We need a small tracked crawler that can also swim, battery powered and driven by radio, for looking inside storm drains and box culverts. City drainage crews and survey contractors will buy it, about 20 a year. Today they send people in, or lose a wheeled camera in the first deep pool. The operator needs live pictures ahead and to the side, light to see by, a laser scan of the cross-section, and the position logged wherever there is open sky. Leave capacity for another 1 kg of the customer's own sensors.

It goes down on ropes, hanging level, through a 650 mm square access opening, and has to pass under 500 mm high gates with its aerials up. Two people carry it, so 25 kg at most. On a flat floor it should do at least 1.5 km/h, and 2.5 km/h afloat. It must climb a wet 20 degree ramp out of the water and mustn't run away down that ramp if the power fails. It will be driven into walls at full pull and set down hard on ledges. I want three hours on a charge. Electronics and drives must be sealed to IP67, because the whole machine gets dunked and hosed.

Crews repair it in a yard with hand tools, so whatever wears on the ground must be replaceable in small pieces. We're a small equipment builder with our own machine shop, sheet-metal bay, printers and assembly benches. Outside firms nearby do casting, moulding, forging, profile cutting, rubber, foam, springs, coating and circuit boards.

**Design reasoning**

## What the drain asks for

I aim for 17 kg, but the pieces add up to about 19.7 kg. With cables and 1 kg of extra sensors I size everything for 21 kg, or 206 N.

- **Ramp:** 206 N × sin 20° = 70 N. With a tenth of the weight for track drag, that is 91 N, or 46 N a track.
- **Afloat:** 2.5 km/h is 0.69 m/s. A blunt front 0.55 m wide and 0.17 m deep drags ½ × 1000 × 0.69² × 0.094 = 22 N.
- **Abuse:** one track's full pull on its own nose, both tracks' pull on the bow, and the whole weight set down on the belly.

## Layout

| Choice | Taken | Rejected, and why |
|---|---|---|
| Swimming | two ducted thrusters | Paddling tracks: they run at 1.87 km/h, so they can't push the hull at 2.5 |
| Track shape | triangle, drive shaft 151 mm up | Drive at wheel height: its 56 mm housing would hang 16 mm above the ground |
| Motors | end to end across the machine | Side by side: 112 mm of housings in an 87 mm gap. Inside the tracks: a 110 mm gearmotor between plates 40 mm apart |
| Buoyancy | two stock boxes plus foam | Boxes alone: 10.4 litres up to their seams, half of what is needed |
| Track | roller chain with separate pads | Moulded belt: a large mould for 40 belts a year, and one torn lug scraps a belt |

The front box holds the electronics and the rear box the battery. The drives cross in the gap between them. Two 20 × 20 rails and two cross members tie the tracks together. Masts lift the satellite antennas above the lids. Side plates keep the running pads off the front box; a short post stiffens each and leaves a free slot for ties.

## Getting torque through the water

Each 24 V gearmotor gives 2 N m at 175 rpm, and 6 N m at peak. The 14-tooth sprocket has a pitch radius of 28.5 mm, so a track pulls 70 N steadily and 210 N at peak. The ramp takes 46 N × 0.0285 m = 1.3 N m. Speed is 14 × 12.7 mm × 175/60 = 519 mm/s.

At peak the two chain runs load the shaft with at most 351 + 141 = 492 N, 32 mm outside the first bearing. On the gearbox's own 8 mm shaft that overhang would give 313 MPa, so I add a 12 mm stainless shaft on two 6001 bearings: 93 MPa, where 316 yields at about 205. A steady pull, 352 N in all, bends it to and fro at 66 MPa every turn, so fatigue at its sharp shoulders has still to be worked out. The first bearing carries 492 × 72.8/40.8 = 880 N, against roughly 2 kN static. The 3 mm key bears at 1200 N / (1.2 × 9 mm) = 111 MPa, also under 205.

Two lip seals face the water with grease between them. A turned can slides over the motor onto an O-ring, and the leads are potted where they leave the housing. A slit clamp joins the closed ends of both cans, so neither drive hangs from its 4 mm plate alone.

## Keeping the chain on

The chain is ISO 08A with straight side plates. Their edges form a continuous rail, so plain wheels run on it smoothly and flanges guide the pins. The front wheel slides on a spring: 3 mm wire, 20.6 N/mm, pressed 13 mm, gives 268 N. The runs leave that wheel 26° apart, so the chain carries 268/1.9 = 141 N.

The slide has 12 mm forward for wear, which takes up 12 × 1.9/838 = 2.7% of the loop. It has 4 mm of recoil for grit, freeing 7.6 mm of chain. I estimate that a jumped tooth needs about 10 mm, which is still to be tested.

## Floating level, and surviving walls

The foam comes to 11.3 litres: nose 2.1, two tail corners 5.0, behind and under the rear box 1.5, belly 1.5, sides 1.2. With the boxes up to their seams that is 21.7 litres, before counting tracks, frame and drives.

The thrusters stand in a U-shaped plate whose floor is a skid 25 mm above the ground. A 5 mm acetal strip under it takes the wear, on four M4 screws with their heads sunk 1.5 mm. Square ends would cut the tail's clearance to 23°, so the strip's ends are bevelled, and the tail clears a ramp of about 29°.

Each side guard hangs on two headed studs in keyholes that open forward. A blow from ahead drives it home, and one screw stops it sliding off in reverse.

Two M5 screws with 25 mm washers hold each side float to its guard, and two more hold the nose float to its bracket. Bonded on, a worn float would take that piece with it. The heads lie at least 12 mm under the face of the foam. The down lamps' leads pass through two holes in the nose float, so a knife slit, not drawn in the model, opens each hole to the float's back and lets the lead out sideways.

## Materials and processes at 20 a year

| Pieces | Material | Process | What it asks of the shape |
|---|---|---|---|
| Rails, cross members, masts, posts | 6063-T6 slotted extrusion | sawn, drilled in a jig | straight bars, cross holes |
| Track beams | 6063-T6 box tube | sawn, drilled | one plain section |
| Track plates, side plates, brackets, skid | 5052-H32 sheet | laser cut, some bent | flat blanks, bend radii no less than the thickness |
| Housings, cans, motor plates, pillars | 6061-T6 | turned; housings and motor plates also milled | round or hexagonal outside |
| Forks, blocks, clamp | 6061-T6 | milled | cutter radii inside |
| Shafts, axles, sprockets | stainless 316 | turned, then milled or ground where needed | reliefs and lead-ins |
| Wheels | acetal | turned | bored from both ends |
| Wear strip | acetal | sawn, milled | flat top, bevelled ends |
| Pads | EPDM on stainless shoes | moulded | 4° draft, one small mould for 1,320 a year |
| Guards, antenna holders, clips | PA12 | powder printed | free form, no tooling |
| Floats | closed-cell foam | sawn or routed, painted skin | straight cutter access |
| Box pads | ABS | turned, solvent-cemented | flat bare faces |

Bought: enclosures with latches, chains, gearmotors, thrusters, battery, bearings, seals, cameras, lamps, scanner, radio and antennas. No box floor is pierced; cemented pads carry the screws.

## Leads

Red and black battery leads arch from the rear lid to the front box. Lid cables hang in free loops so that the lid can open. Motor and thruster leads enter through glands. The lid switch opens a relay that stops every drive.

## Building and repairing it

The frame comes first, with the thrusters. Then follow side plates and masts, front box, complete tracks with their drives, guards and floats, and rear box. Lids and antennas come last.

Each pad comes off with two M3 screws, the skid's strip with four M4, and each side float and the nose float with two M5, which take a long 3 mm key. A spanner resets the chain spring through a window in the inner plate. The chain is riveted endless, because a joining link's longer pins would rub the wheels, so changing it means opening the track.

Two props from the tool kit hold the lids open, because a lid that drops would catch a hand. They are 6 mm stainless rods, and their bent ends carry 4.5 mm pegs, 8 mm long, for the hasp holes in tub and lid. The front one spans 204 mm between its shoulders and the rear one 122 mm. Each lid then stands about 4° short of the antenna discs, so its hasp can rise at least 11 mm to let the pegs in. A spring clip through each peg, behind the 4 mm hasp, keeps the lid from lifting off. The props aren't in the model yet.

## Check against the brief

| Target | Verdict |
|---|---|
| 650 mm opening | Met: 541 × 550 mm |
| 500 mm height | Met: 439 mm with an aerial straight up |
| 25 kg | Met: about 20 kg with cables; my own 17 kg is missed |
| 1.5 km/h on land | Met: 1.87 km/h at rated speed |
| 2.5 km/h afloat | To be tested: 40 N of thrust against about 22 N |
| 20° ramp | Torque met, 1.3 of 2 N m; grip to be tested |
| No runaway | Missed, and to be tested: shorted motors brake it, but it should still creep at about 5 cm/s |
| Three hours | To be tested: 360 Wh / 100 W mean = 3.6 h; three hours leave 360/3 − 100 = 20 W for items 1, 2 and 3 below |
| IP67 | Missed by the laser scanner, which is bought to IP65; to be tested on drilled boxes and finished drives, and on the gimbal, switch, voltmeter and satellite antennas, which are bought without an IP number; against water IP67 covers dunking only, so hosing needs a jet test too |
| 1 kg more sensors, afloat | To be tested: I expect the rear seam about 30 mm above still water, before the weight of the items below |
| Lowering level | Level hang to be tested; rings met: two ropes can end up with the whole weight, and 206/2 = 103 N bends a welded 4 mm lifting ring by 103 × 17/π = 557 N mm, or 89 MPa, where 304 breaks at about 515, 5.8 times as much; lifting gear asks four, and a 38 mm ring of 2 mm spring-hard wire, at 751 MPa, would have only 2.3; the anchor's standoff sees only 31 MPa |
| Wall blows, ledges | To be tested at 210 N on a guard, 250 N on the skid and 420 N on the nose float, which meets a flat wall first; a sudden set-down doubles the weight to 412 N, so the skid has to be worked out for that, and so has the belly float, which presses on the front box's floor |
| Small wearing pieces | Missed by the belly float, which hangs 40 mm above the ground, is bonded to the cross members and must get screws; the pads change singly, and the skid's strip, the side floats and the nose float each come off with their own screws |
| Live pictures | Ahead met, with three cameras; to the side missed: they all face forward, so the crawler has to turn; how far the 2.4 GHz link carries pictures and control along a drain is to be tested |
| Light | To be tested: a bar lamp, a twin lamp and two down lamps, but how far the cameras see by them isn't shown |
| Scan of the cross-section | Missed: the scanner stands upright on the lid and sweeps a level plane, so it gives widths at one height |
| Position | To be tested: two satellite receivers feed the autopilot |

Weak spots that stay open:

- The side floats sit 14 mm above the ground. In a 1.5 m round pipe the wall beneath their edge stands 16 mm above the level of the pads' crowns, so they rub. The buyer has to name the smallest round drain; for this one the floats' lower edges must rise.
- The foam alone doesn't carry the machine, so both boxes must stay tight. Room for more foam has to be worked out.
- Both thrusters flat out take 300 W and empty the battery in 1.2 hours. How much of the three hours is swum is a question for the buyer, and may call for a larger battery.
- The lids open only 63° and 47° before they meet the antenna discs, and a hand must hold each one until its prop is in. A stay that catches the lid by itself must be designed.

## What comes next

None of this is in the model that follows or in the weights above yet, and all of it holds up release:

1. Runaway: a spring-applied brake on each motor, to hold the crawler on the ramp without power. The cans end 12 mm apart, so its room has to be worked out.
2. Scan: an IP67 scanner stood on edge to sweep across the drain, where no lid fitting shades it. Its size and place have to be worked out.
3. Side pictures: a camera with its own light looking out to each side, with radio inputs and 12 V supply to match. The radio's six sockets are all taken, so a larger radio and the cameras' places have to be worked out.

design.py (build123d, millimetres) builds the pieces and their assembly, and ends with product, the parts list, where each made piece names the folder of its shop programs. Its other words: bodies: what moves as one, the first standing still; joins: how the copies of a body hold; joints: a tree, each at 0 in the pose drawn; stops: copies that meet at the end of a range; couples: gears, screws, belts and cables; rolls: how it runs on the floor; springs: their two ends; cables: drawn only; order: each copy with the way it comes from, and how far; show: about six seconds of the product at work; along: threaded on before the wire is fixed; bends: pressed aside as the other moves; yearly: how many are made in a year; spec: the ratings, loads, sizes and flows of such a product; drives: what moves each axis; tools: tool points with their payload. Part 1 of 4:

FILE: design.py
"""Tracked amphibious inspection drone. The nose is at -x, the left side at -y."""

from collections import namedtuple
from functools import cache
from math import acos, asin, atan2, cos, degrees, pi, radians, sin, tan

from build123d import *


X, Y, Z = Vector(1, 0, 0), Vector(0, 1, 0), Vector(0, 0, 1)
SIDES = {"left": -1, "right": 1}
ON_BASE = (Align.CENTER, Align.CENTER, Align.MIN)
CUT = Mode.SUBTRACT

# Metric threads: tap drill and clearance hole
CORE = {2.5: 2.05, 3: 2.5, 4: 3.3, 5: 4.2}
CLEAR = {2.5: 2.9, 3: 3.4, 4: 4.5, 5: 5.5}
COARSE = {2.5: 0.45, 3: 0.5, 4: 0.7, 5: 0.8}
NUT_H, LOCK_NUT_H = 4.7, 6.2
CLINCH_HOLE, ANCHOR_D, ANCHOR_L = 6.4, 7.1, 10  # self-clinching nut and standoff M5

# Chain ISO 08A, riveted endless, with straight side plates, all of one height, and K-1 attachments on every outer link
PITCH, LINKS = 12.7, 66
ROLLER_D, CHAIN_INNER, LINK_T, LINK_H, CHAIN_PIN_D, CHAIN_PIN_L = 7.92, 7.85, 1.5, 12, 4, 16.6
TAB_HEIGHT, TAB_W, TAB_SPAN, TAB_HOLES, TAB_HOLE_D = 8, 9.5, 35.6, 25.4, 3.6

# Track pads
PAD_W, PAD_L, PAD_END, PAD_CROWN, PAD_DRAFT = 70, 22.5, 5, 12, 4
SHOE_W, SHOE_L, SHOE_T, SHOE_R, TIP_POCKET = 50, 15, 2, 3, 2.5

# Track frame
TRACK_Y, TRACK_GAP, PLATE_T = 208, 40, 4
INNER_Y, OUTER_Y = TRACK_Y - TRACK_GAP / 2 - PLATE_T, TRACK_Y + TRACK_GAP / 2 + PLATE_T
DRIVE_X, DRIVE_Z, REAR_X = 214, 151, 292
ROLLER_X = (134, 213)
PLATE_NOSE, PLATE_SHOULDER, PLATE_END_R, TOWER_R, TOWER_FOOT = -32, (53, 78), 20, 28, (160, 256)
PLATE_EDGE = 0.4
BEAM_X, BEAM_TOP, BEAM_H, BEAM_WALL, BEAM_BOLT_X = (130, 262), 105, 20, 2, (146, 234)
BEAM_Z, BEAM_SCREW_X = BEAM_TOP - BEAM_H / 2, (142, 226)

# Wheels on two sealed stainless bearings 6900; the groove passes ISO 606's greatest width over the pins, 17.8
WHEEL_D, WHEEL_W, GROOVE_W, GROOVE_LEAD_IN, FLANGE_D, WHEEL_BORE = 37, 28, 18.2, 1, 56, 19
WHEEL_BEARING = (10, 22, 6)
AXLE_D, AXLE_L, AXLE_THREAD = WHEEL_BEARING[0] - 0.02, TRACK_GAP, 11
FRONT_AXLE_L, SPIGOT_D = 47.6, 7.95
SLEEVE_D, SLEEVE_BORE = 13, 10.1
SLEEVE_L, COLLAR_L = WHEEL_W - 2 * WHEEL_BEARING[2], (TRACK_GAP - WHEEL_W) / 2
WHEEL_R = (WHEEL_D + LINK_H) / 2  # to the line of the pins
AXLE_Z = WHEEL_R + TAB_HEIGHT + PAD_CROWN

TAKE_UP, RECOIL = 12, 4
FORK_W, FORK_H, FORK_GAP, FORK_REACH, FORK_L, FORK_R, FORK_BORE, SHIM_T = 37.4, 20, 29.2, 30, 40, 3.5, 10, 0.5
BUSH, BUSH_FLANGE, SLIDE_W = (8, 10, 5), (15, 1), 10.3  # flanged plain bearing ISO 3547, and the slot that it runs in
BLOCK_T, BLOCK_BELOW, BLOCK_ABOVE, GUIDE_HOLE = 12, 10, 25, 8.2
SPRING_WIRE, SPRING_D, SPRING_COILS, SPRING_FREE, SPRING_L = 3, 20, 7, 49, 36
SEAT_FLANGE, SEAT_GUIDE_D, SEAT_TAIL, SEAT_BORE = (21, 2.5), 13, (8, 22), (5.1, 36)
JACK_L, BACK_OFF, SPANNER_WINDOW, SPANNER_RISE = 50, 12, (22, 26), 3

# Sprocket to ISO 606
TEETH, TOOTH_W, TIP_D, SEAT_R, FLANK_R, SEAT_ANGLE = 14, 7.2, 63, 4.05, 16, 125
HUB_D, HUB_L, SPROCKET_BORE, END_CAP_D, END_CAP_T = 26, 17, 10, 14, 3
KEY_W, KEY_L, KEYWAY_DEPTH = 3, 12, 1.8  # parallel key DIN 6885 A
SPROCKET_R = PITCH / 2 / sin(pi / TEETH)
SPROCKET_TURN, SEATED = 102, range(-3, 2)  # its keyway stands so far up from +x; the seats that hold a roller, counted from there

# Sealed drive; lengths run inboard from the inner track plate
DRIVE_BEARING, SEAL = (12, 28, 8), (12, 22, 5)  # 6001; shaft seal ISO 6194
SEAL_LAND_D, LEAD_IN = 11.92, 30  # under the journal, so that the bearing passes it; degrees
HOUSING_D, HOUSING_L, PILOT_D, PILOT_L, SHOULDER_D, SHOULDER_AT = 53, 56, 32, 9, 20, 4
MOUNT_CIRCLE, MOUNT_THREAD = 42, 10
O_RING, O_LAND_D, O_LAND_AT, O_GROOVE_D, O_GROOVE_W, O_GROOVE_AT = (48, 2), 52, 40, 48.9, 2.8, 43.5
POCKET, POCKET_AT, POCKET_FLOOR, BOOT_TOP, LEAD_AT, LEAD_BEND = (16, 14, 3.5), 21, 19, 41, 19, 8
WIRE_WAY_R, WIRE_WAY_D, WIRE_WAY_STEP, DOWEL_R, DOWEL_D, DOWEL_L = 21.5, 3, 12, 20, 3, 8
MOTOR_PLATE_D, MOTOR_PLATE_T, NOTCH_W, NOTCH_FLOOR = 51.8, 5, 15, 18.5
REGISTER_D, REGISTER_L, FLANGE_CIRCLE, FLANGE_THREAD, SINK_D, SCALLOP_D = DRIVE_BEARING[1] - 0.04, 3, 47, 6, 9, 12
GEARBOX_D, GEARBOX_L, MOTOR_D, MOTOR_L, ENCODER_D, ENCODER_L = 42, 39, 38.5, 57, 32, 14
MOTOR_PILOT, MOTOR_CIRCLE, MOTOR_SHAFT_D, MOTOR_SHAFT_L, MOTOR_FLAT = (25, 2), 35, 8, 25, 3
MOTOR_AT = HOUSING_L + MOTOR_PLATE_T
CAN_D, CAN_BORE, CAN_AT, CAN_END, CAN_FLOOR, CAN_SCREW_AT, CAN_SCREW_THREAD = 56, 49, 29, 178, 4, 34.5, 6
SHAFT_COLLAR_D, SHAFT_HUB_D, SHAFT_HUB, SET_SCREW_AT, SHAFT_BORE_L = 16, 22, (34, 44), 40, 19
CAN_WAIST_D, CAN_WAIST_AT, HEAD_ROOM = 53, 66, 3.5
CLAMP_D, CLAMP_W, CLAMP_LUG, CLAMP_SLIT, CLAMP_SCREW_R, CLAMP_HEAD_D, CLAMP_SEAT = 59, 44, (39, 20), 2, 33, 8, 6
SPROCKET_AT = INNER_Y - TRACK_Y - TOOTH_W / 2  # its outer face

# Frame of 20 x 20 extrusion with 6 mm slots
BAR, BAR_CORE, BAR_THREAD = 20, 4.2, 16
BAR_SIDE = [(9, 10), (3.1, 10), (3.1, 8.2), (5.5, 8.2), (5.5, 6.6), (2.9, 4), (-2.9, 4), (-5.5, 6.6), (-5.5, 8.2), (-3.1, 8.2), (-3.1, 10), (-9, 10)]
RAIL_X, RAIL_Y, RAIL_Z = (-4, 400), 108, 82
CROSS_X, CROSS_Z, DECK_Z = (97, 253), RAIL_Z - BAR, RAIL_Z - BAR / 2
MAST_X, MAST_Y, MAST_TOP, MAST_BOLT_Z, HOLDER_BOLT_Z = CROSS_X[1], 160, 292, (105, 135), 278
POST_X, POST_TOP = 175, 207
CHEEK_Y, CHEEK_NOSE, CHEEK_TOP, CHEEK_STEP, CHEEK_BOLT_X, CRADLE_R = MAST_Y - BAR / 2 - PLATE_T, 4, 152, (36, 100), 77, 31
PILLAR_FLATS, PILLAR_L, PILLAR_THREAD, PILLAR_STUD_L, PILLAR_X = 12, CHEEK_Y - RAIL_Y - BAR / 2, 12, 16, (CHEEK_BOLT_X, POST_X)
CARRIER_Y, CARRIER_T, CARRIER_X, CARRIER_L, CARRIER_TOP = 133, 5, 358, 116, 218
CARRIER_R, CARRIER_FOOT, CARRIER_BOLTS, CARRIER_NECK, CARRIER_WINDOW = 7.5, 46, 28, (108, 130), (86, 60, 165)
NOSE_BRACKET_W, NOSE_BRACKET_T, NOSE_BRACKET_TAIL, NOSE_BRACKET_FOOT = 250, 3, 36, 32
UNDER_RAIL, RAIL_TOP = RAIL_Z - BAR / 2, RAIL_Z + BAR / 2

# Floats: sections as (x, z)
NOSE_FLOAT = [(RAIL_X[0], 119), (-89, 119), (-89, 52), (-52, 28), (RAIL_X[0], 28)]
NOSE_FLOAT_W, NOSE_STEP_W, NOSE_STEP_Z = 308, 286, 78
LEAD_WAY_W, LEAD_WAY_DEPTH, LEAD_WAY_Z, LEAD_WAY_X = 16, 34, (78, 110), -31
TAIL_FLOAT = [(272, 197), (272, 180), (343, 60), (400, 60), (452, 84), (452, 197)]  # its foot is set back to clear the running pads
TAIL_FLOAT_W = 126
SEAM_DEPTH, NOSE_SEAMS, NOSE_EDGE, TAIL_SEAMS = 0.8, range(-120, 121, 48), 2, (42, 84)
TAPE_X, TAPE_W, TAPE_T, TAPE_ON_TOP, TAPE_ON_SIDE = 342, 48, 0.4, 99, 43
MID_FLOAT_X, MID_FLOAT_Z, MID_FLOAT_STEP, MID_FLOAT_W = (305, 450), (100, 166), 406, 262
BELLY_FLOAT_L, BELLY_FLOAT_W, BELLY_FLOAT_T = CROSS_X[1] - CROSS_X[0] - BAR, 186, 60  # between the cross members and the rails' bolt heads
SIDE_FLOAT = [(-50, 58, 20), (52, 99, 20), (222, 99, 12), (328, 41, 16), (256, 14, 40), (-14, 20, 30)]  # with the corner radius
SIDE_FLOAT_Y, SIDE_FLOAT_T, SIDE_FLOAT_EDGE, REBATE_X, REBATE_DEPTH = 246, 29, 6, 22, 18
GUARD_NOSE, GUARD_TOP, GUARD_FOOT, GUARD_FRONT, GUARD_TAIL, GUARD_SHOULDER, GUARD_WALL = (-18, 50, 21), 82, 24, -29, 280, 90, 2.5
GUARD_STUDS, GUARD_SCREW, GUARD_SLIDE, STUD_NECK, STUD_HEAD, STUD_HEAD_T = [(44, 62), (231, 62)], (174, 46), 8, 9, 13, 3
GUARD_BOSS, GUARD_POCKET, ACCESS_D = (16, 30), (34, 20, 8), 11
FLOAT_SCREW_AT, NOSE_SCREW_AT = [(72, 44), (200, 66)], (60, 56)  # as (x, z) in each side float, and (y, z) in the nose float
FLOAT_SEAT, FLOAT_WASHER, FLOAT_RECESS = 12, (5.3, 25, 1.5), 26  # the foam under each washer

# Boxes, about the middle of the lid's seam, with the hinges at +x
Case = namedtuple("Case", "length width depth x z latch_y hinge_y hasp_y feet_x")
FRONT = Case(180, 287, 150, 90, 250, 117, 88, 0, (25, 158))
REAR = Case(140, 248, 86, 334, 214, 100, 98, 42, (278, 390))
WALL, CORNER_R, LID_H, BOX_INSET = 3, 4, 26, 1.5
FLANGE_OUT, FLANGE_H, RIM_OUT, RIM_H = 7, 7, 8, 12
LIP_L, LIP_T, LIP_H = 184, 2, 5  # along the front box's sides, over the seam
GASKET_W, GASKET_T, GASKET_OUT, SLOT_W, SLOT_DEPTH, TONGUE_W, TONGUE_H = 4.6, 4, 1, 5, 5, 3, 2.4
HINGE_OUT, HINGE_D, HINGE_L, HINGE_EAR, HINGE_EARS, PIN_D = 14, 9, 30, 3, 15, 3
LATCH_OUT, LATCH_DOWN, LATCH_W, LUG_W, LUG_D, LATCH_PIN_L = 12, 13, 24, 22, 11, 24
LEVER_T, LEVER_BACK, LEVER_L, LEVER_TAB, LEVER_THROW = 0.8, 4.4, 26, 7, 10
BAIL_D, BAIL_W, HOOK_OUT, RIDGE_W, RIDGE_H, BAIL_PRELOAD = 2, 30, 4, 2, 2.5, 0.5
HASP_W, HASP_OUT, HASP_T, HASP_HOLE = 44, 19, 4, 5

# The floors stay plain and unpierced: all that is screwed to them is held by ABS pads, solvent-cemented on in a jig
FOOT_D, FOOT_H, FOOT_INSERT, INSERT_D, INSERT_HEAD, INSERT_RECESS = 20, 8, 7, 7, (12, 1), 12.3
BOSS_D, BOSS_H, BOSS_INSERT, BOSS_BORE = 20, 7, 6, 5

# Fittings on the boxes
GLAND_HOLE, GLAND_L, GLAND_TAIL = 12.2, 22, 8  # M12 x 1.5
GLAND_SEAL, GLAND_GAP, SCREW_SEAL, SCREW_GAP = (12, 16, 1.2), 1, (3, 7, 1), 0.8  # rubber washers, and what they are squeezed to
VENT_HOLE, VENT_TAIL, FRONT_VENT_Z, REAR_VENT_Z = 8.2, 8, 225, 229.5  # M8
WIRE_D, WIRE_CIRCLE, UNIT_THREAD = 2.6, 3.8, 8
NOSE_GLAND_Y, NOSE_GLAND_Z = 87, 131
SIDE_GLAND_X, SIDE_GLAND_Z = (91, 112, 133), 212
MOTOR_GLAND_Y, MOTOR_GLAND_Z = 115, 214
LEAD_Y, LEAD_X, LEAD_Z = 21, 322, 190
LAMP_Z, LAMP_SCREW_Y, LEAD_HOLE = 160, 24, 8
PORT_Z, PORT_D, WINDOW, WINDOW_SCREWS = 211, 18, (52, 48, 2), (42, 38)
BAR_LAMP_Z, BAR_LAMP_SCREW, BAR_LAMP_BASE = 271.5, (52, 265), 5
DOWN_LAMP, DOWN_LAMP_AT = (30, 24, 13), (19, 131)
RINGS = [((55, 162.7), (58, 86), 4), ((79, 167.1), (95, 92), 4)]  # ring, anchor bolt, links
REAR_RING = ((291, 216), (335, 208), 2)  # behind the centre of mass, so that the drone hangs level
RING_D, RING_WIRE, CLIP_AT, CLIP_NECK, CLIP_HEAD = 38, 4, (67, 164.9), 4.2, 10
LID_TOP = FRONT.z + LID_H
SCANNER_X, SCANNER_SCREWS, ENTRY_X, ENTRY_HOLE = 52, 44, 143, 10
GIMBAL_X, GIMBAL_Y, GIMBAL_SCREWS, TILT_X, TILT_Z = 52, -96, 48, 7, 330
SADDLE_L, SADDLE_Y, SADDLE_T = 78, 74, 2
ACTION_X, ACTION_Y, ACTION_Z, ACTION_TILT, FINGER_T, FINGER_D = 29, 110, 296, 50, 3, 15
TOGGLE_AT, METER_AT, METER = (140, 60), (140, 105), (23, 45)
SWITCH_RING, SWITCH_SHOULDER, SWITCH_GROOVE = (8, 1.5), (14, 2.5), (7.5, 11.5, 1.15)  # the panel seal under the lid
AERIAL_X, AERIAL_Y, AERIAL_HOLE, SWIVEL_Z, KNUCKLE_Z = 149, (-43, -73), 6.5, 288, 306  # SMA
AERIAL_POSE = [(59, -11), (-18, 38)]  # turned, leaning

# Satellite antennas
DISC_D, DISC_T, DISC_Z, DISC_RIM_D, DISC_RIM_TURN, PUCK_SCREWS = 120, 2, 310.5, 125, -35, 68
HOLDER_W, HOLDER_FOOT, HOLDER_D, HOLDER_PLAY, HOLDER_EAR = 28, 268, 44, 0.4, (80, 14, 4)
COIL_Z, COIL_R, COIL_PITCH, COIL_TURNS = 250, 31, 3, 4  # spare coaxial cable, hung aslant round each mast
COIL_SLANT, COIL_NORMAL = (X - Z).normalized(), (X + Z).normalized()

THRUSTER_Z, DUCT_X, DUCT_D, DUCT_L, THRUSTER_FOOT, THRUSTER_SCREWS = 65, 328, 68, 44, 38, 24
SKID_X, SKID_Z, SKID_NECK, SKID_BOLT_X, SKID_Y = (302, 348), 25, 40, (300, 358), RAIL_Y - BAR / 2
WEAR_W, WEAR_T, WEAR_BEVEL, WEAR_SINK, WEAR_SCREW_Y = 176, 5, 10, 1.5, (-78, -26, 26, 78)  # the strip under the skid
THRUSTER_Y = SKID_Y - PLATE_T - THRUSTER_FOOT

# Electronics and battery
TRAY, TRAY_X, TRAY_POSTS, POST_H = (150, 256, 2), 91, (84, 242), 10
TRAY_Z = FRONT.z - FRONT.depth + WALL + BOSS_H + POST_H
TRAY_TOP = TRAY_Z + TRAY[2]
BOARD, BOARD_X, BOARD_SCREWS, STANDOFF_L = (96, 130, 1.6), 116, (86, 120), 8
BOARD_Z = TRAY_Z + STANDOFF_L
SOCKETS = {  # on the power board
    "battery": (38, 0), "switch": (-6, 57), "meter": (-18, 57), "autopilot": (-42, 0), "radio": (-42, -42), "bar lamp": (-42, 46),
    "left down lamp": (-42, -30), "right down lamp": (-42, 34), "left motor": (41, -44), "right motor": (41, 44),
    "left encoder": (42, -25), "right encoder": (42, 25), "left thruster": (25, -27), "right thruster": (25, 27)}
Module = namedtuple("Module", "length width height screws")
AUTOPILOT, RADIO, RECEIVER, ESC = Module(42, 82, 16, 60), Module(54, 48, 16, 30), Module(50, 34, 12, 22), Module(24, 42, 10, 30)
MODULES = [(AUTOPILOT, 41, 0), (RADIO, 52, -91), (RECEIVER, 52, 90), (RECEIVER, 130, 90), (ESC, 112, -90), (ESC, 144, -90)]
BATTERY, BATTERY_PAD_T, STRAP_W, STRAP_T, STRAP_R, STRAP_SCREW_Y, STRAP_END = (104, 184, 68), 3, 30, 1.5, 1.5, 106, 114
PLUG_X, PLUG_UP, PLUG, PLUG_POLES = 36, 6, (15.6, 8, 16), 7.2  # XT60
CHOCK = (14, 30, 120)
REAR_FLOOR = REAR.z - REAR.depth + WALL
BATTERY_Z = REAR_FLOOR + BATTERY_PAD_T - 0.8


# ---------------------------------------------------------------- the chain's path

SEATS = [Vector(DRIVE_X, DRIVE_Z) + (X * SPROCKET_R).rotate(Axis.Z, SPROCKET_TURN + k * 360 / TEETH) for k in SEATED]


def climb(foot_x, idler_x, way, seat):
    """The pins from the ground run round an idler (way is 1 at the rear), each link's edge on the tread; and the pitches from the first up to seat."""
    pins = [Vector(foot_x, AXLE_Z - WHEEL_R)]
    while True:
        hub = Vector(idler_x, AXLE_Z) - pins[-1]
        graze = hub.normalized().rotate(Axis.Z, -way * degrees(asin(min(WHEEL_R / hub.length, 1))))
        if way * graze.cross(seat - pins[-1]).Z < 0:
            return pins, len(pins) - 1 + (seat - pins[-1]).length / PITCH
        pins.append(pins[-1] + graze * PITCH)


def free_run(a, b):
    count = round((b - a).length / PITCH)
    return [a + (b - a) * k / count for k in range(1, count)]


def taut_chain():
    """Where the spring holds the front idler, and every pin from the sprocket forward."""
    foot_x, front_x = DRIVE_X, 0
    for _ in range(20):
        (rear, up), (front, down) = climb(foot_x, REAR_X, 1, SEATS[0]), climb(foot_x, front_x, -1, SEATS[-1])
        foot_x += (up - round(up)) * PITCH
        front_x += (up + len(SEATS) - 1 + down - LINKS) * PITCH / 2
    return front_x, [*SEATS, *free_run(SEATS[-1], front[-1]), *front[:0:-1], *rear, *free_run(rear[-1], SEATS[0])]


def link_place(k):
    """Link k in the chain's own plane; its +y points out of the loop."""
    a, b = PINS[k], PINS[(k + 1) % LINKS]
    return Location((a + b) / 2, (0, 0, degrees(atan2(a.Y - b.Y, a.X - b.X))))


FRONT_X, PINS = taut_chain()
PAD_LINKS = range(0, LINKS, 2)
WHEEL_X = (FRONT_X, *ROLLER_X, REAR_X)


# ---------------------------------------------------------------- features

def block(x, y, z, mode=Mode.ADD):
    """A box between two limits along each axis."""
    with Locations((sum(x) / 2, sum(y) / 2, sum(z) / 2)):
        Box(abs(x[1] - x[0]), abs(y[1] - y[0]), abs(z[1] - z[0]), mode=mode)


def rod(d, start, way, length, mode=Mode.ADD):
    with Locations(Plane(start, z_dir=way)):
        Cylinder(d / 2, length, align=ON_BASE, mode=mode)


def hole(d, start, way, depth):
    rod(d, start, way, depth, CUT)


def drilled(d, start, way, depth):
    """A blind hole that ends in a 118 degree point."""
    hole(d, start, way, depth)
    with Locations(Plane(Vector(start) + way * depth, z_dir=way)):
        Cone(d / 2, 0, 0.3 * d, align=ON_BASE, mode=CUT)


def tapped(d, start, way, depth):
    """A blind thread, drilled three pitches deeper."""
    drilled(CORE[d], start, way, depth + 3 * COARSE[d])
    hole(d, start, way, depth)


def corner(before, point, after):
    """A corner (x, y, radius) as the start, middle and end of its arc."""
    tip = Vector(*point[:2])
    if len(point) < 3:
        return [tip]
    a, b = (Vector(*before[:2]) - tip).normalized(), (Vector(*after[:2]) - tip).normalized()
    half = acos(a.dot(b)) / 2
    return [tip + a * point[2] / tan(half), tip + (a + b).normalized() * point[2] * (1 / sin(half) - 1), tip + b * point[2] / tan(half)]


def outline(points, plane=Plane.XY):
    """A face inside a closed outline; a third number rounds that corner."""
    corners = [corner(points[k - 1], p, points[(k + 1) % len(points)]) for k, p in enumerate(points)]
    with BuildLine(mode=Mode.PRIVATE) as line:
        for last, this in zip(corners[-1:] + corners, corners):
            Line(last[-1], this[0])
            if len(this) > 1:
                ThreePointArc(*this)
    face = Face(line.wire())
    return plane * (face if face.normal_at().Z > 0 else -face)


def turned(profile, mode=Mode.ADD):
    """Revolves a half section of (diameter, z) about Z."""
    revolve(outline([(p[0] / 2, *p[1:]) for p in profile], Plane.XZ), Axis.Z, mode=mode)


def slab(length, width, radius, z, at=(0, 0), mode=Mode.ADD, plane=Plane.XY):
    """A rounded rectangle, extruded between two heights over its plane."""
    with BuildSketch(plane.offset(min(z))) as sketch:
        with Locations(at):
            RectangleRounded(length, width, radius)
    extrude(sketch.sketch, abs(z[1] - z[0]), mode=mode)


def grid(dx, dy, at=(0, 0)):
    return [(at[0] + i * dx / 2, at[1] + j * dy / 2) for i in (-1, 1) for j in (-1, 1)]


def circle(d, count, first=0, at=(0, 0)):
    return [(at[0] + d / 2 * cos(radians(first + 360 * k / count)), at[1] + d / 2 * sin(radians(first + 360 * k / count))) for k in range(count)]


def ring_profile(bore, d, length, edge=0.3):
    """A sleeve from z = 0 to length with its outer edges broken."""
    return [(bore, 0), (d - 2 * edge, 0), (d, edge), (d, length - edge), (d - 2 * edge, length), (bore, length)]


# ---------------------------------------------------------------- frame

def bar_outline():
    return [(x * round(cos(a)) - y * round(sin(a)), x * round(sin(a)) + y * round(cos(a))) for a in (0, pi / 2, pi, 3 * pi / 2) for x, y in BAR_SIDE]


Bar = namedtuple("Bar", "length across_x across_y tapped_ends")  # lies along z; heights of its cross holes
CARRIER_BOLT_X = (CARRIER_X - CARRIER_BOLTS / 2, CARRIER_X + CARRIER_BOLTS / 2)
RAIL = Bar(RAIL_X[1] - RAIL_X[0], [x - RAIL_X[0] for x in (*CROSS_X, *FRONT.feet_x, *REAR.feet_x, *CARRIER_BOLT_X)], [x - RAIL_X[0] for x in (*PILLAR_X, *SKID_BOLT_X)], ())
CROSS = Bar(2 * INNER_Y, (INNER_Y - RAIL_Y, INNER_Y + RAIL_Y), (), (0, 1))
MAST_CROSS = CROSS._replace(across_x=(*CROSS.across_x, INNER_Y - MAST_Y, INNER_Y + MAST_Y))
MAST = Bar(MAST_TOP - DECK_Z, (), tuple(z - DECK_Z for z in (*MAST_BOLT_Z, HOLDER_BOLT_Z)), (0,))
POST = Bar(POST_TOP - DECK_Z, (), (RAIL_Z - DECK_Z, MAST_BOLT_Z[1] - DECK_Z), ())


def extrusion(bar):
    """Where a screw takes a slot nut, its tip goes on into a cross hole, which locates the joint."""
    with BuildPart() as part:
        extrude(outline(bar_outline()), bar.length)
        hole(BAR_CORE, (0, 0, 0), Z, bar.length)
        for end in bar.tapped_ends:
            hole(5, (0, 0, end * bar.length), -Z if end else Z, BAR_THREAD)
        for way, heights in ((X, bar.across_x), (Y, bar.across_y)):
            for z in heights:
                hole(CLEAR[5], Z * z - way * BAR / 2, way, BAR)
    return part.part


def make_rail():
    return extrusion(RAIL)


def make_cross_member():
    return extrusion(CROSS)


def make_mast_cross_member():
    return extrusion(MAST_CROSS)


def make_mast():
    return extrusion(MAST)


def make_post():
    return extrusion(POST)


def sleeve(bore, d, length):
    with BuildPart() as part:
        turned(ring_profile(bore, d, length))
    return part.part


def make_pillar():
    """Hexagon bar, tapped at both ends."""
    with BuildPart() as part:
        with BuildSketch():
            RegularPolygon(PILLAR_FLATS / 2, 6, major_radius=False)
            Circle(CORE[5] / 2, mode=CUT)
        extrude(amount=PILLAR_L)
        for z, way in ((0, Z), (PILLAR_L, -Z)):
            hole(5, (0, 0, z), way, PILLAR_THREAD)
    return part.part


UPRIGHT_BOLTS = [(POST_X, MAST_BOLT_Z[1]), *[(MAST_X, z) for z in MAST_BOLT_Z]]
CHEEK_ANCHORS = [anchor for _, anchor, _ in RINGS]


def make_cheek_plate():
    """Guards the front box from the track, and ties post and mast to the rail. Drawn as (x, z)."""
    tail, (step_x, step_z) = MAST_X + BAR / 2, CHEEK_STEP
    with BuildPart() as part:
        with BuildSketch():
            add(outline([(CHEEK_NOSE, step_z, 2), (step_x, step_z, 3), (step_x, DECK_Z, 2), (tail, DECK_Z, 2), (tail, CHEEK_TOP, 3), (CHEEK_NOSE, CHEEK_TOP, 10)]))
            with Locations((DRIVE_X, DRIVE_Z + CRADLE_R)):
                SlotCenterToCenter(2 * CRADLE_R, 2 * CRADLE_R, rotation=90, mode=CUT)
            with Locations(*[(x, RAIL_Z) for x in PILLAR_X], *UPRIGHT_BOLTS):
                Circle(CLEAR[5] / 2, mode=CUT)
            with Locations(*CHEEK_ANCHORS):
                Circle(ANCHOR_D / 2, mode=CUT)
        extrude(amount=PLATE_T)
    return part.part


CARRIER_ANCHORS = [(s * (CARRIER_X - REAR_RING[1][0]), REAR_RING[1][1]) for s in (-1, 1)]  # the same piece serves both sides


def carrier_outline(foot):
    """Its upright as (x, z) about its middle, from foot upward."""
    half = [(CARRIER_FOOT / 2, foot), (CARRIER_FOOT / 2, CARRIER_NECK[0]), (CARRIER_L / 2, CARRIER_NECK[1], 10), (CARRIER_L / 2, CARRIER_TOP, 2)]
    with BuildSketch() as sketch:
        add(outline(half + [(-p[0], *p[1:]) for p in reversed(half)]))
        with Locations((0, CARRIER_WINDOW[2])):
            RectangleRounded(*CARRIER_WINDOW[:2], 10, mode=CUT)
        with Locations(*CARRIER_ANCHORS):
            Circle(ANCHOR_D / 2, mode=CUT)
    return sketch.sketch


def make_float_carrier():
    """Stands on the rail beside the rear box, on a tapped foot; a corner float is bonded to it, and it anchors the rear chain."""
    t, toe, outer = CARRIER_T, RAIL_Y - BAR / 2, CARRIER_Y + CARRIER_T
    with BuildPart() as part:
        extrude(outline([(toe, RAIL_TOP), (outer, RAIL_TOP, CARRIER_R + t), (outer, CARRIER_TOP), (CARRIER_Y, CARRIER_TOP), (CARRIER_Y, RAIL_TOP + t, CARRIER_R), (toe, RAIL_TOP + t)],
                        Plane.YZ), CARRIER_L / 2, both=True)
        extrude(Plane.XZ * carrier_outline(RAIL_TOP), outer, both=True, mode=Mode.INTERSECT)
        for s in (-1, 1):
            hole(5, (s * CARRIER_BOLTS / 2, RAIL_Y, RAIL_TOP), Z, t)
    return part.part


def make_nose_bracket():
    """An angle under the rails, held by the front box's front screws."""
    t, front = NOSE_BRACKET_T, RAIL_X[0]
    with BuildPart() as part:
        extrude(outline([(front, UNDER_RAIL, 2 * t), (front, NOSE_BRACKET_FOOT), (front + t, NOSE_BRACKET_FOOT), (front + t, UNDER_RAIL - t, t),
                         (NOSE_BRACKET_TAIL, UNDER_RAIL - t), (NOSE_BRACKET_TAIL, UNDER_RAIL)], Plane.XZ), NOSE_BRACKET_W / 2, both=True)
        for s in (-1, 1):
            hole(CLEAR[5], (FRONT.feet_x[0], s * RAIL_Y, UNDER_RAIL), -Z, t)
            hole(CLINCH_HOLE, (front, s * NOSE_SCREW_AT[0], NOSE_SCREW_AT[1]), X, t)
    return part.part


SKID_NUTS = [(x, RAIL_Z) for x in SKID_BOLT_X]
THRUSTER_HOLES = [(DUCT_X + s * THRUSTER_SCREWS / 2, THRUSTER_Z) for s in (-1, 1)]


def skid_wall(foot):
    """Either wall of the thruster plate as (x, z), from foot upward."""
    (x0, x1), front, back = SKID_X, SKID_BOLT_X[0] - BAR / 2, SKID_BOLT_X[1] + BAR / 2
    with BuildSketch() as sketch:
        add(outline([(x0, foot), (x1, foot), (x1, SKID_NECK), (back, UNDER_RAIL, 10), (back, RAIL_TOP, 3), (front, RAIL_TOP, 3), (front, UNDER_RAIL, 10), (x0, SKID_NECK)]))
        for d, places in ((CLINCH_HOLE, SKID_NUTS), (CLEAR[4], THRUSTER_HOLES)):
            with Locations(*places):
                Circle(d / 2, mode=CUT)
    return sketch.sketch


def make_thruster_plate():
    """A U between the rails: its walls carry the thrusters, and its floor is a skid under both ducts."""
    t = PLATE_T
    half = [(SKID_Y, SKID_Z, 2 * t), (SKID_Y, RAIL_TOP), (SKID_Y - t, RAIL_TOP), (SKID_Y - t, SKID_Z + t, t)]
    with BuildPart() as part:
        extrude(Plane.XZ * skid_wall(SKID_Z), SKID_Y, both=True)
        extrude(outline(half + [(-p[0], *p[1:]) for p in reversed(half)], Plane.YZ), RAIL_X[1], mode=Mode.INTERSECT)
        for y in WEAR_SCREW_Y:
            hole(4, (sum(SKID_X) / 2, y, SKID_Z), Z, t)
    return part.part


def make_wear_strip():
    """Screwed up under the skid, about the middle of its own top; the bevels keep the tail's clearance."""
    reach = (SKID_X[1] - SKID_X[0]) / 2
    with BuildPart() as part:
        extrude(outline([(-reach, 0), (reach, 0), (reach - WEAR_BEVEL, -WEAR_T), (WEAR_BEVEL - reach, -WEAR_T)], Plane.XZ), WEAR_W / 2, both=True)
        for y in WEAR_SCREW_Y:
            hole(SINK_D + 1, (0, y, -WEAR_T), Z, WEAR_SINK)
        with Locations(*[Plane((0, y, WEAR_SINK - WEAR_T), z_dir=-Z) for y in WEAR_SCREW_Y]):
            CounterSinkHole(CLEAR[4] / 2, SINK_D / 2, counter_sink_angle=90)
    return part.part


# ---------------------------------------------------------------- track

def track_plate_outline():
    """The part that both plates of a track share, as (x, z)."""
    nose, tail, foot = PLATE_NOSE, REAR_X + PLATE_END_R, AXLE_Z - PLATE_END_R
    return outline([(nose, foot, 18), (tail, foot, 18), (tail, AXLE_Z + 12, 20), (BEAM_X[1] + PLATE_T, BEAM_Z - 12, 10), (BEAM_X[1] + PLATE_T, BEAM_TOP, 2),
                    (BEAM_X[0], BEAM_TOP, 2), (BEAM_X[0], GUARD_TOP, 5), (*PLATE_SHOULDER, 20), (nose, AXLE_Z + 12, 12)])


AXLE_SCREWS = [(x, AXLE_Z) for x in (*WHEEL_X[1:], *CROSS_X)]
PLATE_BOLTS = [(x, CROSS_Z) for x in CROSS_X] + [(x, BEAM_Z) for x in BEAM_BOLT_X]
DRIVE_SCREWS = circle(MOUNT_CIRCLE, 4, 45, (DRIVE_X, DRIVE_Z))
SPRING_X = CROSS_X[0] - BLOCK_T / 2 - SPRING_L
NUT_X = SPRING_X - SEAT_FLANGE[1]  # where the adjusting nut bears on the spring's seat


def track_plate_holes():
    with BuildSketch() as sketch:
        with Locations(*AXLE_SCREWS, *PLATE_BOLTS):
            Circle(CLEAR[5] / 2)
        with Locations((FRONT_X + (RECOIL - TAKE_UP) / 2, AXLE_Z)):
            SlotCenterToCenter(TAKE_UP + RECOIL, SLIDE_W)
    return sketch.sketch


def inner_plate_blank():
    """A spanner reaches the idler's adjusting nut through its window, and a key the guard's screw through its round hole."""
    with BuildSketch() as sketch:
        add(track_plate_outline())
        add(outline([(TOWER_FOOT[0], BEAM_Z), (TOWER_FOOT[1], BEAM_Z), (DRIVE_X + TOWER_R - 2, DRIVE_Z + 4), (DRIVE_X - TOWER_R + 4, DRIVE_Z + 10)]))
        with Locations((DRIVE_X, DRIVE_Z)):
            Circle(TOWER_R)
            Circle(PILOT_D / 2 + 0.15, mode=CUT)
        with Locations(*DRIVE_SCREWS):
            Circle(CLEAR[4] / 2, mode=CUT)
        with Locations(GUARD_SCREW):
            Circle(ACCESS_D / 2, mode=CUT)
        with Locations((SPRING_X - SPANNER_WINDOW[0] / 2, AXLE_Z + SPANNER_RISE)):
            RectangleRounded(*SPANNER_WINDOW, 2, mode=CUT)
        add(track_plate_holes(), mode=CUT)
    return sketch.sketch


def outer_plate_blank():
    """The guard hangs in its keyholes, which open forward."""
    with BuildSketch() as sketch:
        add(track_plate_outline())
        add(track_plate_holes(), mode=CUT)
        with Locations(*[(x - GUARD_SLIDE / 2, z) for x, z in GUARD_STUDS]):
            SlotCenterToCenter(GUARD_SLIDE, STUD_NECK + 0.5, mode=CUT)
        with Locations(*[(x - GUARD_SLIDE, z) for x, z in GUARD_STUDS]):
            Circle(STUD_HEAD / 2 + 0.5, mode=CUT)
        with Locations(GUARD_SCREW):
            Circle(CLEAR[5] / 2, mode=CUT)
    return sketch.sketch


def track_plate(blank):
    """The edges of its outline are broken on both faces, for the hand and the coat."""
    with BuildPart() as part:
        extrude(blank, PLATE_T)
        chamfer([edge for face in part.faces().filter_by(Plane.XY) for edge in face.outer_wire().edges()], PLATE_EDGE)
    return part.part


def make_inner_plate():
    return track_plate(inner_plate_blank())


def make_outer_plate():
    return track_plate(outer_plate_blank())


BEAM_L = BEAM_X[1] - BEAM_X[0]


def make_track_beam():
    with BuildPart() as part:
        with BuildSketch(Plane.YZ):
            Rectangle(TRACK_GAP, BEAM_H)
            Rectangle(TRACK_GAP - 2 * BEAM_WALL, BEAM_H - 2 * BEAM_WALL, mode=CUT)
        extrude(amount=BEAM_L)
        for x in BEAM_BOLT_X:
            hole(CLEAR[5], (x - BEAM_X[0], -TRACK_GAP / 2, 0), Y, TRACK_GAP)
        for x in BEAM_SCREW_X:
            hole(CLEAR[4], (x - BEAM_X[0], 0, BEAM_H / 2), -Z, BEAM_WALL)
    return part.part


def make_track_block():
    """Spaces the plates at a cross member."""
    with BuildPart() as part:
        block((-BLOCK_T / 2, BLOCK_T / 2), (-BLOCK_BELOW, BLOCK_ABOVE), (-TRACK_GAP / 2, TRACK_GAP / 2))
        hole(CLEAR[5], (0, CROSS_Z - AXLE_Z, -TRACK_GAP / 2), Z, TRACK_GAP)
        hole(GUIDE_HOLE, (-BLOCK_T / 2, 0, 0), X, BLOCK_T)
        for s in (-1, 1):
            tapped(5, (0, 0, s * TRACK_GAP / 2), -s * Z, AXLE_THREAD)
    return part.part


def make_tension_fork():
    """Carries the front axle."""
    with BuildPart() as part:
        with BuildSketch(Plane.XY.offset(-FORK_W / 2)):
            Circle(FORK_H / 2)
            Rectangle(FORK_L, FORK_H, align=(Align.MIN, Align.CENTER))
            Circle(FORK_BORE / 2, mode=CUT)
        extrude(amount=FORK_W)
        slab(2 * FORK_REACH, FORK_GAP, FORK_R, (-FORK_H, FORK_H), mode=CUT, plane=Plane.XZ)
        hole(5, (FORK_REACH, 0, 0), X, FORK_L)
    return part.part


WHEEL_SEAT_D = WHEEL_BEARING[1] - 0.09


def make_wheel():
    """Its tread rolls on the straight edges of the link plates, which overlap in an unbroken rail on each side of the rollers."""
    end, seat = WHEEL_W / 2, WHEEL_W / 2 - WHEEL_BEARING[2]
    half = [(WHEEL_D, GROOVE_W / 2), (FLANGE_D - 2 * GROOVE_LEAD_IN, GROOVE_W / 2), (FLANGE_D, GROOVE_W / 2 + GROOVE_LEAD_IN), (FLANGE_D, end - 0.5), (FLANGE_D - 1, end),
            (WHEEL_SEAT_D + 1, end), (WHEEL_SEAT_D, end - 0.5), (WHEEL_SEAT_D, seat), (WHEEL_BORE, seat)]
    with BuildPart() as part:
        turned(half + [(d, -z) for d, z in reversed(half)])
    return part.part


def pin_profile(d, length, edge=0.5):
    return [(0, -length / 2), (d - 2 * edge, -length / 2), (d, edge - length / 2), (d, length / 2 - edge), (d - 2 * edge, length / 2), (0, length / 2)]


def make_axle():
    with BuildPart() as part:
        turned(pin_profile(AXLE_D, AXLE_L))
        for s in (-1, 1):
            tapped(5, (0, 0, s * AXLE_L / 2), -s * Z, AXLE_THREAD)
    return part.part


CENTRE_HOLE = (2.54, 2.2)
FRONT_AXLE_HALF = [(SPIGOT_D - 1, FRONT_AXLE_L / 2), (SPIGOT_D, FRONT_AXLE_L / 2 - 0.5), (SPIGOT_D, FORK_W / 2), (AXLE_D - 0.6, FORK_W / 2), (AXLE_D, FORK_W / 2 - 0.3)]


def make_front_axle():
    """Its spigots carry the bushes that slide in the plates' slots."""
    end = FRONT_AXLE_L / 2
    with BuildPart() as part:
        turned([(0, end - CENTRE_HOLE[1]), (CENTRE_HOLE[0], end), *FRONT_AXLE_HALF, *[(d, -z) for d, z in reversed(FRONT_AXLE_HALF)], (0, -end)])
    return part.part


def make_slide_bush():
    (bore, d, length), (flange, thick) = BUSH, BUSH_FLANGE
    with BuildPart() as part:
        turned([(bore, 0), (flange, 0), (flange, thick), (d, thick), (d, length - 0.5), (d - 0.6, length), (bore, length)])
    return part.part


SEAT_STOP = SEAT_FLANGE[1] + SPRING_L - RECOIL
SEAT_END = SEAT_STOP + SEAT_TAIL[1]
SEAT_PROFILE = [(SEAT_FLANGE[0] - 0.6, 0), (SEAT_FLANGE[0], 0.3), SEAT_FLANGE, (SEAT_GUIDE_D, SEAT_FLANGE[1]), (SEAT_GUIDE_D, SEAT_STOP - 0.5), (SEAT_GUIDE_D - 1, SEAT_STOP),
                (SEAT_TAIL[0], SEAT_STOP), (SEAT_TAIL[0], SEAT_END - 0.5), (SEAT_TAIL[0] - 1, SEAT_END)]


def make_spring_seat():
    """Slips over the jack screw, against its nut. It guides the spring, its tail slides in the block, and its shoulder ends the recoil."""
    with BuildPart() as part:
        turned([(0, 0), *SEAT_PROFILE, (0, SEAT_END)])
        drilled(SEAT_BORE[0], (0, 0, 0), Z, SEAT_BORE[1])
    return part.part


def make_idler_spring():
    return tube(SPRING_D - 2 * SPRING_WIRE, SPRING_D, 0, SPRING_L)


def make_bearing_sleeve():
    return sleeve(SLEEVE_BORE, SLEEVE_D, SLEEVE_L)


def make_collar():
    return sleeve(SLEEVE_BORE, SLEEVE_D, COLLAR_L)


def make_chain():
    """Drawn as (x, z), in its place round the wheels."""
    inner, outer = CHAIN_INNER / 2 + LINK_T, CHAIN_INNER / 2 + 2 * LINK_T
    with BuildPart() as roller_link:
        with BuildSketch(Plane.XY.offset(CHAIN_INNER / 2)):
            SlotCenterToCenter(PITCH, LINK_H)
        extrude(amount=LINK_T)
        mirror(about=Plane.XY)
        with GridLocations(PITCH, 0, 2, 1):
            Cylinder(ROLLER_D / 2, CHAIN_INNER)
            Cylinder(CHAIN_PIN_D / 2, CHAIN_PIN_L)
    with BuildPart() as tab_link:
        with BuildSketch(Plane.XY.offset(inner)):
            SlotCenterToCenter(PITCH, LINK_H)
        extrude(amount=LINK_T)
        block((-TAB_W / 2, TAB_W / 2), (0, TAB_HEIGHT), (inner, outer))
        block((-TAB_W / 2, TAB_W / 2), (TAB_HEIGHT - LINK_T, TAB_HEIGHT), (inner, TAB_SPAN / 2))
        hole(TAB_HOLE_D, (0, TAB_HEIGHT, TAB_HOLES / 2), -Y, LINK_T)
        mirror(about=Plane.XY)
    with BuildPart() as part:
        add([link_place(k) * solid for k in range(LINKS) for solid in (tab_link if k in PAD_LINKS else roller_link).solids()])
    return part.part


SHOE_HOLES = [(s * TAB_HOLES / 2, 0) for s in (-1, 1)]


def make_pad_shoe():
    """Tapped for two screws through a link's attachments."""
    with BuildPart() as part:
        slab(SHOE_W, SHOE_L, SHOE_R, (0, SHOE_T))
        for x, y in SHOE_HOLES:
            hole(3, (x, y, 0), Z, SHOE_T)
    return part.part


def make_pad():
    """Crowned across the track (x), and vulcanised onto its shoe."""
    with BuildPart() as part:
        with BuildSketch(Plane.XZ):
            with BuildLine():
                Polyline((-PAD_W / 2, PAD_END), (-PAD_W / 2, 0), (PAD_W / 2, 0), (PAD_W / 2, PAD_END))
                ThreePointArc((PAD_W / 2, PAD_END), (0, PAD_CROWN), (-PAD_W / 2, PAD_END))
            make_face()
        extrude(amount=PAD_L, both=True)
        with BuildSketch():
            RectangleRounded(PAD_W, PAD_L, 2)
        extrude(amount=PAD_CROWN + 1, taper=PAD_DRAFT, mode=Mode.INTERSECT)
        slab(SHOE_W, SHOE_L, SHOE_R, (0, SHOE_T), mode=CUT)
        for x, y in SHOE_HOLES:
            hole(3, (x, y, SHOE_T), Z, TIP_POCKET)
    return part.part


def track_guard(s):
    """Covers the outer plate's screws and carries the side float. Drawn as (x, z), rising from the plate toward s.

    It slides aft on two headed studs, so that a blow from ahead drives it home, and a screw through the outer plate locks it.
    """
    deep, (nose_x, nose_z, nose_r) = SIDE_FLOAT_Y - OUTER_Y, GUARD_NOSE
    tray = outline([(GUARD_FRONT, GUARD_FOOT, 18), (GUARD_TAIL, GUARD_FOOT, 5), (GUARD_TAIL, AXLE_Z + 12, 10), (BEAM_X[1], GUARD_TOP, 10), (GUARD_SHOULDER, GUARD_TOP, 20), (GUARD_FRONT, AXLE_Z + 12, 14)])
    with BuildPart() as part:
        extrude(tray, deep)
        extrude(offset(tray, -GUARD_WALL, mode=Mode.PRIVATE), deep - GUARD_WALL, mode=CUT)
        with Locations(*GUARD_STUDS, GUARD_SCREW, *FLOAT_SCREW_AT):
            Cone(GUARD_BOSS[0] / 2, GUARD_BOSS[1] / 2, deep - GUARD_WALL, align=ON_BASE)
        extrude(tray, deep, mode=Mode.INTERSECT)
        with BuildSketch(Plane.XY.offset(deep)) as nose:
            with Locations((nose_x, nose_z)):
                Circle(nose_r)
                Rectangle(REBATE_X - nose_x - 0.5, 2 * nose_r, align=(Align.MIN, Align.CENTER))
        extrude(amount=REBATE_DEPTH)
        slab(*GUARD_POCKET, (deep - GUARD_WALL, deep + REBATE_DEPTH - GUARD_WALL), (nose_x + nose_r / 2, AXLE_Z + 2), CUT)
        for x, z in GUARD_STUDS:
            rod(STUD_NECK, (x, z, 0), -Z, PLATE_T + 0.3)
            with Locations(Plane((x, z, -PLATE_T - 0.3), z_dir=-Z)):
                Cone(STUD_HEAD / 2, STUD_HEAD / 2 - 1, STUD_HEAD_T, align=ON_BASE)
        hole(INSERT_D, (*GUARD_SCREW, 0), Z, FOOT_INSERT + 2.5)
        hole(INSERT_RECESS, (*GUARD_SCREW, 0), Z, INSERT_HEAD[1])
        for x, z in FLOAT_SCREW_AT:
            hole(INSERT_D, (x, z, deep), -Z, FOOT_INSERT + 2.5)
            hole(INSERT_RECESS, (x, z, deep), -Z, INSERT_HEAD[1])
        if s < 0:
            mirror(about=Plane.XY, mode=Mode.REPLACE)
    return part.part


def make_left_guard():
    return track_guard(1)


def make_right_guard():
    return track_guard(-1)


# ---------------------------------------------------------------- drive, along +z inboard from the inner plate

def sprocket_outline(grow=0):
    """One arc after another, counter-clockwise, as (start, middle, end); a seat lies on +x. grow offsets it outward."""
    half, seat = radians(SEAT_ANGLE / 2), Vector(SPROCKET_R, 0)
    way = Vector(-cos(half), sin(half))
    centre, flank, tip = seat + way * (SEAT_R + FLANK_R), FLANK_R + grow, TIP_D / 2 + grow
    foot = seat + way * (SEAT_R - grow)
    angle = atan2(centre.Y, centre.X) - acos((centre.length**2 + tip**2 - flank**2) / (2 * centre.length * tip))
    top = Vector(tip * cos(angle), tip * sin(angle))
    belly = centre + ((foot + top) / 2 - centre).normalized() * flank
    flip, step = lambda v: Vector(v.X, -v.Y), 360 / TEETH
    tooth = [(flip(top), flip(belly), flip(foot)), (flip(foot), seat - X * (SEAT_R - grow), foot), (foot, belly, top),
             (top, (X * tip).rotate(Axis.Z, step / 2), flip(top).rotate(Axis.Z, step))]
    return [[p.rotate(Axis.Z, k * step) for p in arc] for k in range(TEETH) for arc in tooth]

def lead_in(d):
    """How far short of the seal land its cone has that diameter; the sprocket's hub seats on this cone."""
    return (SEAL_LAND_D - d) / 2 / tan(radians(LEAD_IN))


TOOTH_BEVEL = (6, 1)  # on the diameter, on the width
SPROCKET_BLANK = [(SPROCKET_BORE + 1, 0), (TIP_D - TOOTH_BEVEL[0], 0), (TIP_D, TOOTH_BEVEL[1]), (TIP_D, TOOTH_W - TOOTH_BEVEL[1]), (TIP_D - TOOTH_BEVEL[0], TOOTH_W),
                  (HUB_D, TOOTH_W), (HUB_D, HUB_L - 0.5), (HUB_D - 1, HUB_L), (SEAL_LAND_D, HUB_L), (SPROCKET_BORE, HUB_L - lead_in(SPROCKET_BORE)), (SPROCKET_BORE, 0.5)]
KEYWAY_TO = SPROCKET_BORE / 2 + 1.4


def make_sprocket():
    with BuildPart() as part:
        turned(SPROCKET_BLANK)
        with BuildSketch():
            with BuildLine():
                for arc in sprocket_outline(0):
                    ThreePointArc(*arc)
            make_face()
        extrude(amount=HUB_L, mode=Mode.INTERSECT)
        block((0, KEYWAY_TO), (-KEY_W / 2, KEY_W / 2), (0, HUB_L), CUT)
    return part.part


SHAFT_TIP, SHAFT_END, KEY_AT = SPROCKET_AT + 0.3, HOUSING_L - REGISTER_L - 0.5, SPROCKET_AT + HUB_L / 2 + 0.5
BEARING_AT = (SHOULDER_AT, HOUSING_L - REGISTER_L - DRIVE_BEARING[2] - 0.2)  # the pair floats between shoulder and motor plate
JOURNAL_D, STUB_D = DRIVE_BEARING[0] + 0.01, SPROCKET_BORE - 0.02
SEAL_LAND = (SPROCKET_AT + HUB_L, SHOULDER_AT - 2)
SHAFT_PROFILE = [(0, SHAFT_TIP), (STUB_D - 1, SHAFT_TIP), (STUB_D, SHAFT_TIP + 0.5), (STUB_D, SEAL_LAND[0] - lead_in(STUB_D)), (SEAL_LAND_D, SEAL_LAND[0]), (SEAL_LAND_D, SEAL_LAND[1]),
                 (JOURNAL_D, SEAL_LAND[1] + 0.5), (JOURNAL_D, SHOULDER_AT + DRIVE_BEARING[2]), (SHAFT_COLLAR_D, SHOULDER_AT + DRIVE_BEARING[2]),
                 (SHAFT_COLLAR_D, SHAFT_HUB[0] - 3), (SHAFT_HUB_D, SHAFT_HUB[0]), (SHAFT_HUB_D, SHAFT_HUB[1]), (SHAFT_COLLAR_D, SHAFT_HUB[1]), (SHAFT_COLLAR_D, BEARING_AT[1]),
                 (JOURNAL_D, BEARING_AT[1]), (JOURNAL_D, SHAFT_END - 0.5), (JOURNAL_D - 1, SHAFT_END), (0, SHAFT_END)]
END_THREAD, SET_SCREWS = 10, [(X, MOTOR_FLAT), (Y, MOTOR_SHAFT_D / 2)]  # way, radius at the tip


def make_end_cap():
    return sleeve(CLEAR[4], END_CAP_D, END_CAP_T)


def make_drive_shaft():
    """Takes the gearmotor's D-shaft under two set screws, and the sprocket on a key."""
    with BuildPart() as part:
        turned(SHAFT_PROFILE)
        drilled(MOTOR_SHAFT_D, (0, 0, SHAFT_END), -Z, SHAFT_BORE_L)
        tapped(4, (0, 0, SHAFT_TIP), Z, END_THREAD)
        for way, _ in SET_SCREWS:
            hole(5, (0, 0, SET_SCREW_AT), way, SHAFT_HUB_D / 2)
        with BuildSketch(Plane.YZ.offset(SPROCKET_BORE / 2 - KEYWAY_DEPTH)):
            with Locations((0, KEY_AT)):
                SlotOverall(KEY_L, KEY_W, rotation=90)
        extrude(amount=KEY_W, mode=CUT)
    return part.part


SEALS_AT = (SEAL[2] - PILOT_L, 2 * SEAL[2] - PILOT_L)  # their backs: both open toward the water, with grease between them
HOUSING_PROFILE = [(SEAL[1] + 1, -PILOT_L), (PILOT_D - 1, -PILOT_L), (PILOT_D, 0.5 - PILOT_L), (PILOT_D, 0), (CAN_D - 1, 0), (CAN_D, 0.5), (CAN_D, CAN_AT), (HOUSING_D, CAN_AT),
                   (HOUSING_D, O_LAND_AT - 0.5), (O_LAND_D, O_LAND_AT), (O_LAND_D, O_GROOVE_AT), (O_GROOVE_D, O_GROOVE_AT), (O_GROOVE_D, O_GROOVE_AT + O_GROOVE_W),
                   (O_LAND_D, O_GROOVE_AT + O_GROOVE_W), (O_LAND_D, HOUSING_L - 1), (O_LAND_D - 1, HOUSING_L),
                   (DRIVE_BEARING[1] + 1, HOUSING_L), (DRIVE_BEARING[1], HOUSING_L - 0.5), (DRIVE_BEARING[1], SHOULDER_AT), (SHOULDER_D, SHOULDER_AT),
                   (SHOULDER_D, SEALS_AT[1]), (SEAL[1], SEALS_AT[1]), (SEAL[1], 0.5 - PILOT_L)]
DOWEL_AT, DOWEL_DEPTH = (-DOWEL_R, 0), DOWEL_L / 2
FLANGE_SCREWS = circle(FLANGE_CIRCLE, 6, 30)
HOUSING_WAYS = [(X * WIRE_WAY_R).rotate(Axis.Z, k * WIRE_WAY_STEP) for k in (-1, 0, 1)]
CAN_SCREWS = [Vector(p) for p in circle(2, 3, 60)]  # their ways, outward
POCKET_PLANE = Plane((0, 0, POCKET_AT), x_dir=Y, z_dir=X)


def make_bearing_housing():
    """Holds both seals and both bearings."""
    with BuildPart() as part:
        turned(HOUSING_PROFILE)
        for x, y in circle(MOUNT_CIRCLE, 4, 45):
            tapped(4, (x, y, 0), Z, MOUNT_THREAD)
        for x, y in FLANGE_SCREWS:
            tapped(2.5, (x, y, HOUSING_L), -Z, FLANGE_THREAD)
        drilled(DOWEL_D, (*DOWEL_AT, HOUSING_L), -Z, DOWEL_DEPTH)
        for way in CAN_SCREWS:
            tapped(3, way * HOUSING_D / 2 + Z * CAN_SCREW_AT, -way, CAN_SCREW_THREAD)
        slab(*POCKET, (POCKET_FLOOR, CAN_D), mode=CUT, plane=POCKET_PLANE)
        for way in HOUSING_WAYS:
            hole(WIRE_WAY_D, way + Z * POCKET_AT, Z, HOUSING_L)
    return part.part


def potted_lead(way):
    """The corners of a lead's path from the boot's top into the housing's drilling."""
    return [Vector(BOOT_TOP, way.Y, LEAD_AT), way + Z * LEAD_AT, way + Z * HOUSING_L]


def make_lead_boot():
    """Poured round the three leads in the housing's pocket, before the motor goes in."""
    with BuildPart() as part:
        slab(*POCKET, (POCKET_FLOOR, CAN_D / 2), plane=POCKET_PLANE)
        extrude(part.faces().sort_by(Axis.X)[-1], BOOT_TOP - CAN_D / 2, taper=4)
        for way in HOUSING_WAYS:
            with BuildLine() as lead:
                FilletPolyline(*potted_lead(way), radius=LEAD_BEND)
            with BuildSketch(Plane(potted_lead(way)[0], z_dir=X)):
                Circle(WIRE_D / 2)
            sweep(path=lead.line, mode=CUT)
    return part.part


MOTOR_SCREWS = circle(MOTOR_CIRCLE, 4, 45)
REGISTER = [(REGISTER_D - 1, -REGISTER_L), (REGISTER_D, 0.5 - REGISTER_L), (REGISTER_D, 0)]


def make_motor_plate():
    """Screwed to the gearbox. Its spigot centres it in the housing's bearing bore, a dowel clocks it, and six screws draw it onto the housing's face."""
    with BuildPart() as part:
        turned([(SHOULDER_D, -REGISTER_L), *REGISTER, *ring_profile(SHOULDER_D, MOTOR_PLATE_D, MOTOR_PLATE_T)[1:]])
        hole(MOTOR_PILOT[0], (0, 0, MOTOR_PLATE_T), -Z, MOTOR_PILOT[1] + 0.5)
        for x, y in MOTOR_SCREWS:
            hole(SCALLOP_D, (x, y, 0), -Z, REGISTER_L)
        with Locations(*[Plane((x, y, 0), z_dir=-Z) for x, y in MOTOR_SCREWS]):
            CounterSinkHole(CLEAR[4] / 2, SINK_D / 2, counter_sink_angle=90)
        for x, y in FLANGE_SCREWS:
            hole(CLEAR[2.5], (x, y, 0), Z, MOTOR_PLATE_T)
        hole(DOWEL_D + 0.1, (*DOWEL_AT, 0), Z, MOTOR_PLATE_T)
        slab(NOTCH_W, NOTCH_W, 2.5, (0, MOTOR_PLATE_T), (NOTCH_FLOOR + NOTCH_W / 2, 0), CUT)
    return part.part


CAN_MOUTH_D, CAN_LAND_D = HOUSING_D + 0.1, O_LAND_D + 0.1  # the screw holes in its mouth pass clear of the O-ring
CAN_BORES = [(CAN_MOUTH_D + 1, CAN_AT), (CAN_MOUTH_D, CAN_AT + 1), (CAN_MOUTH_D, O_LAND_AT), (CAN_LAND_D, O_LAND_AT + 2), (CAN_LAND_D, MOTOR_AT + HEAD_ROOM),
             (CAN_BORE, MOTOR_AT + HEAD_ROOM + 2), (CAN_BORE, CAN_END - CAN_FLOOR)]
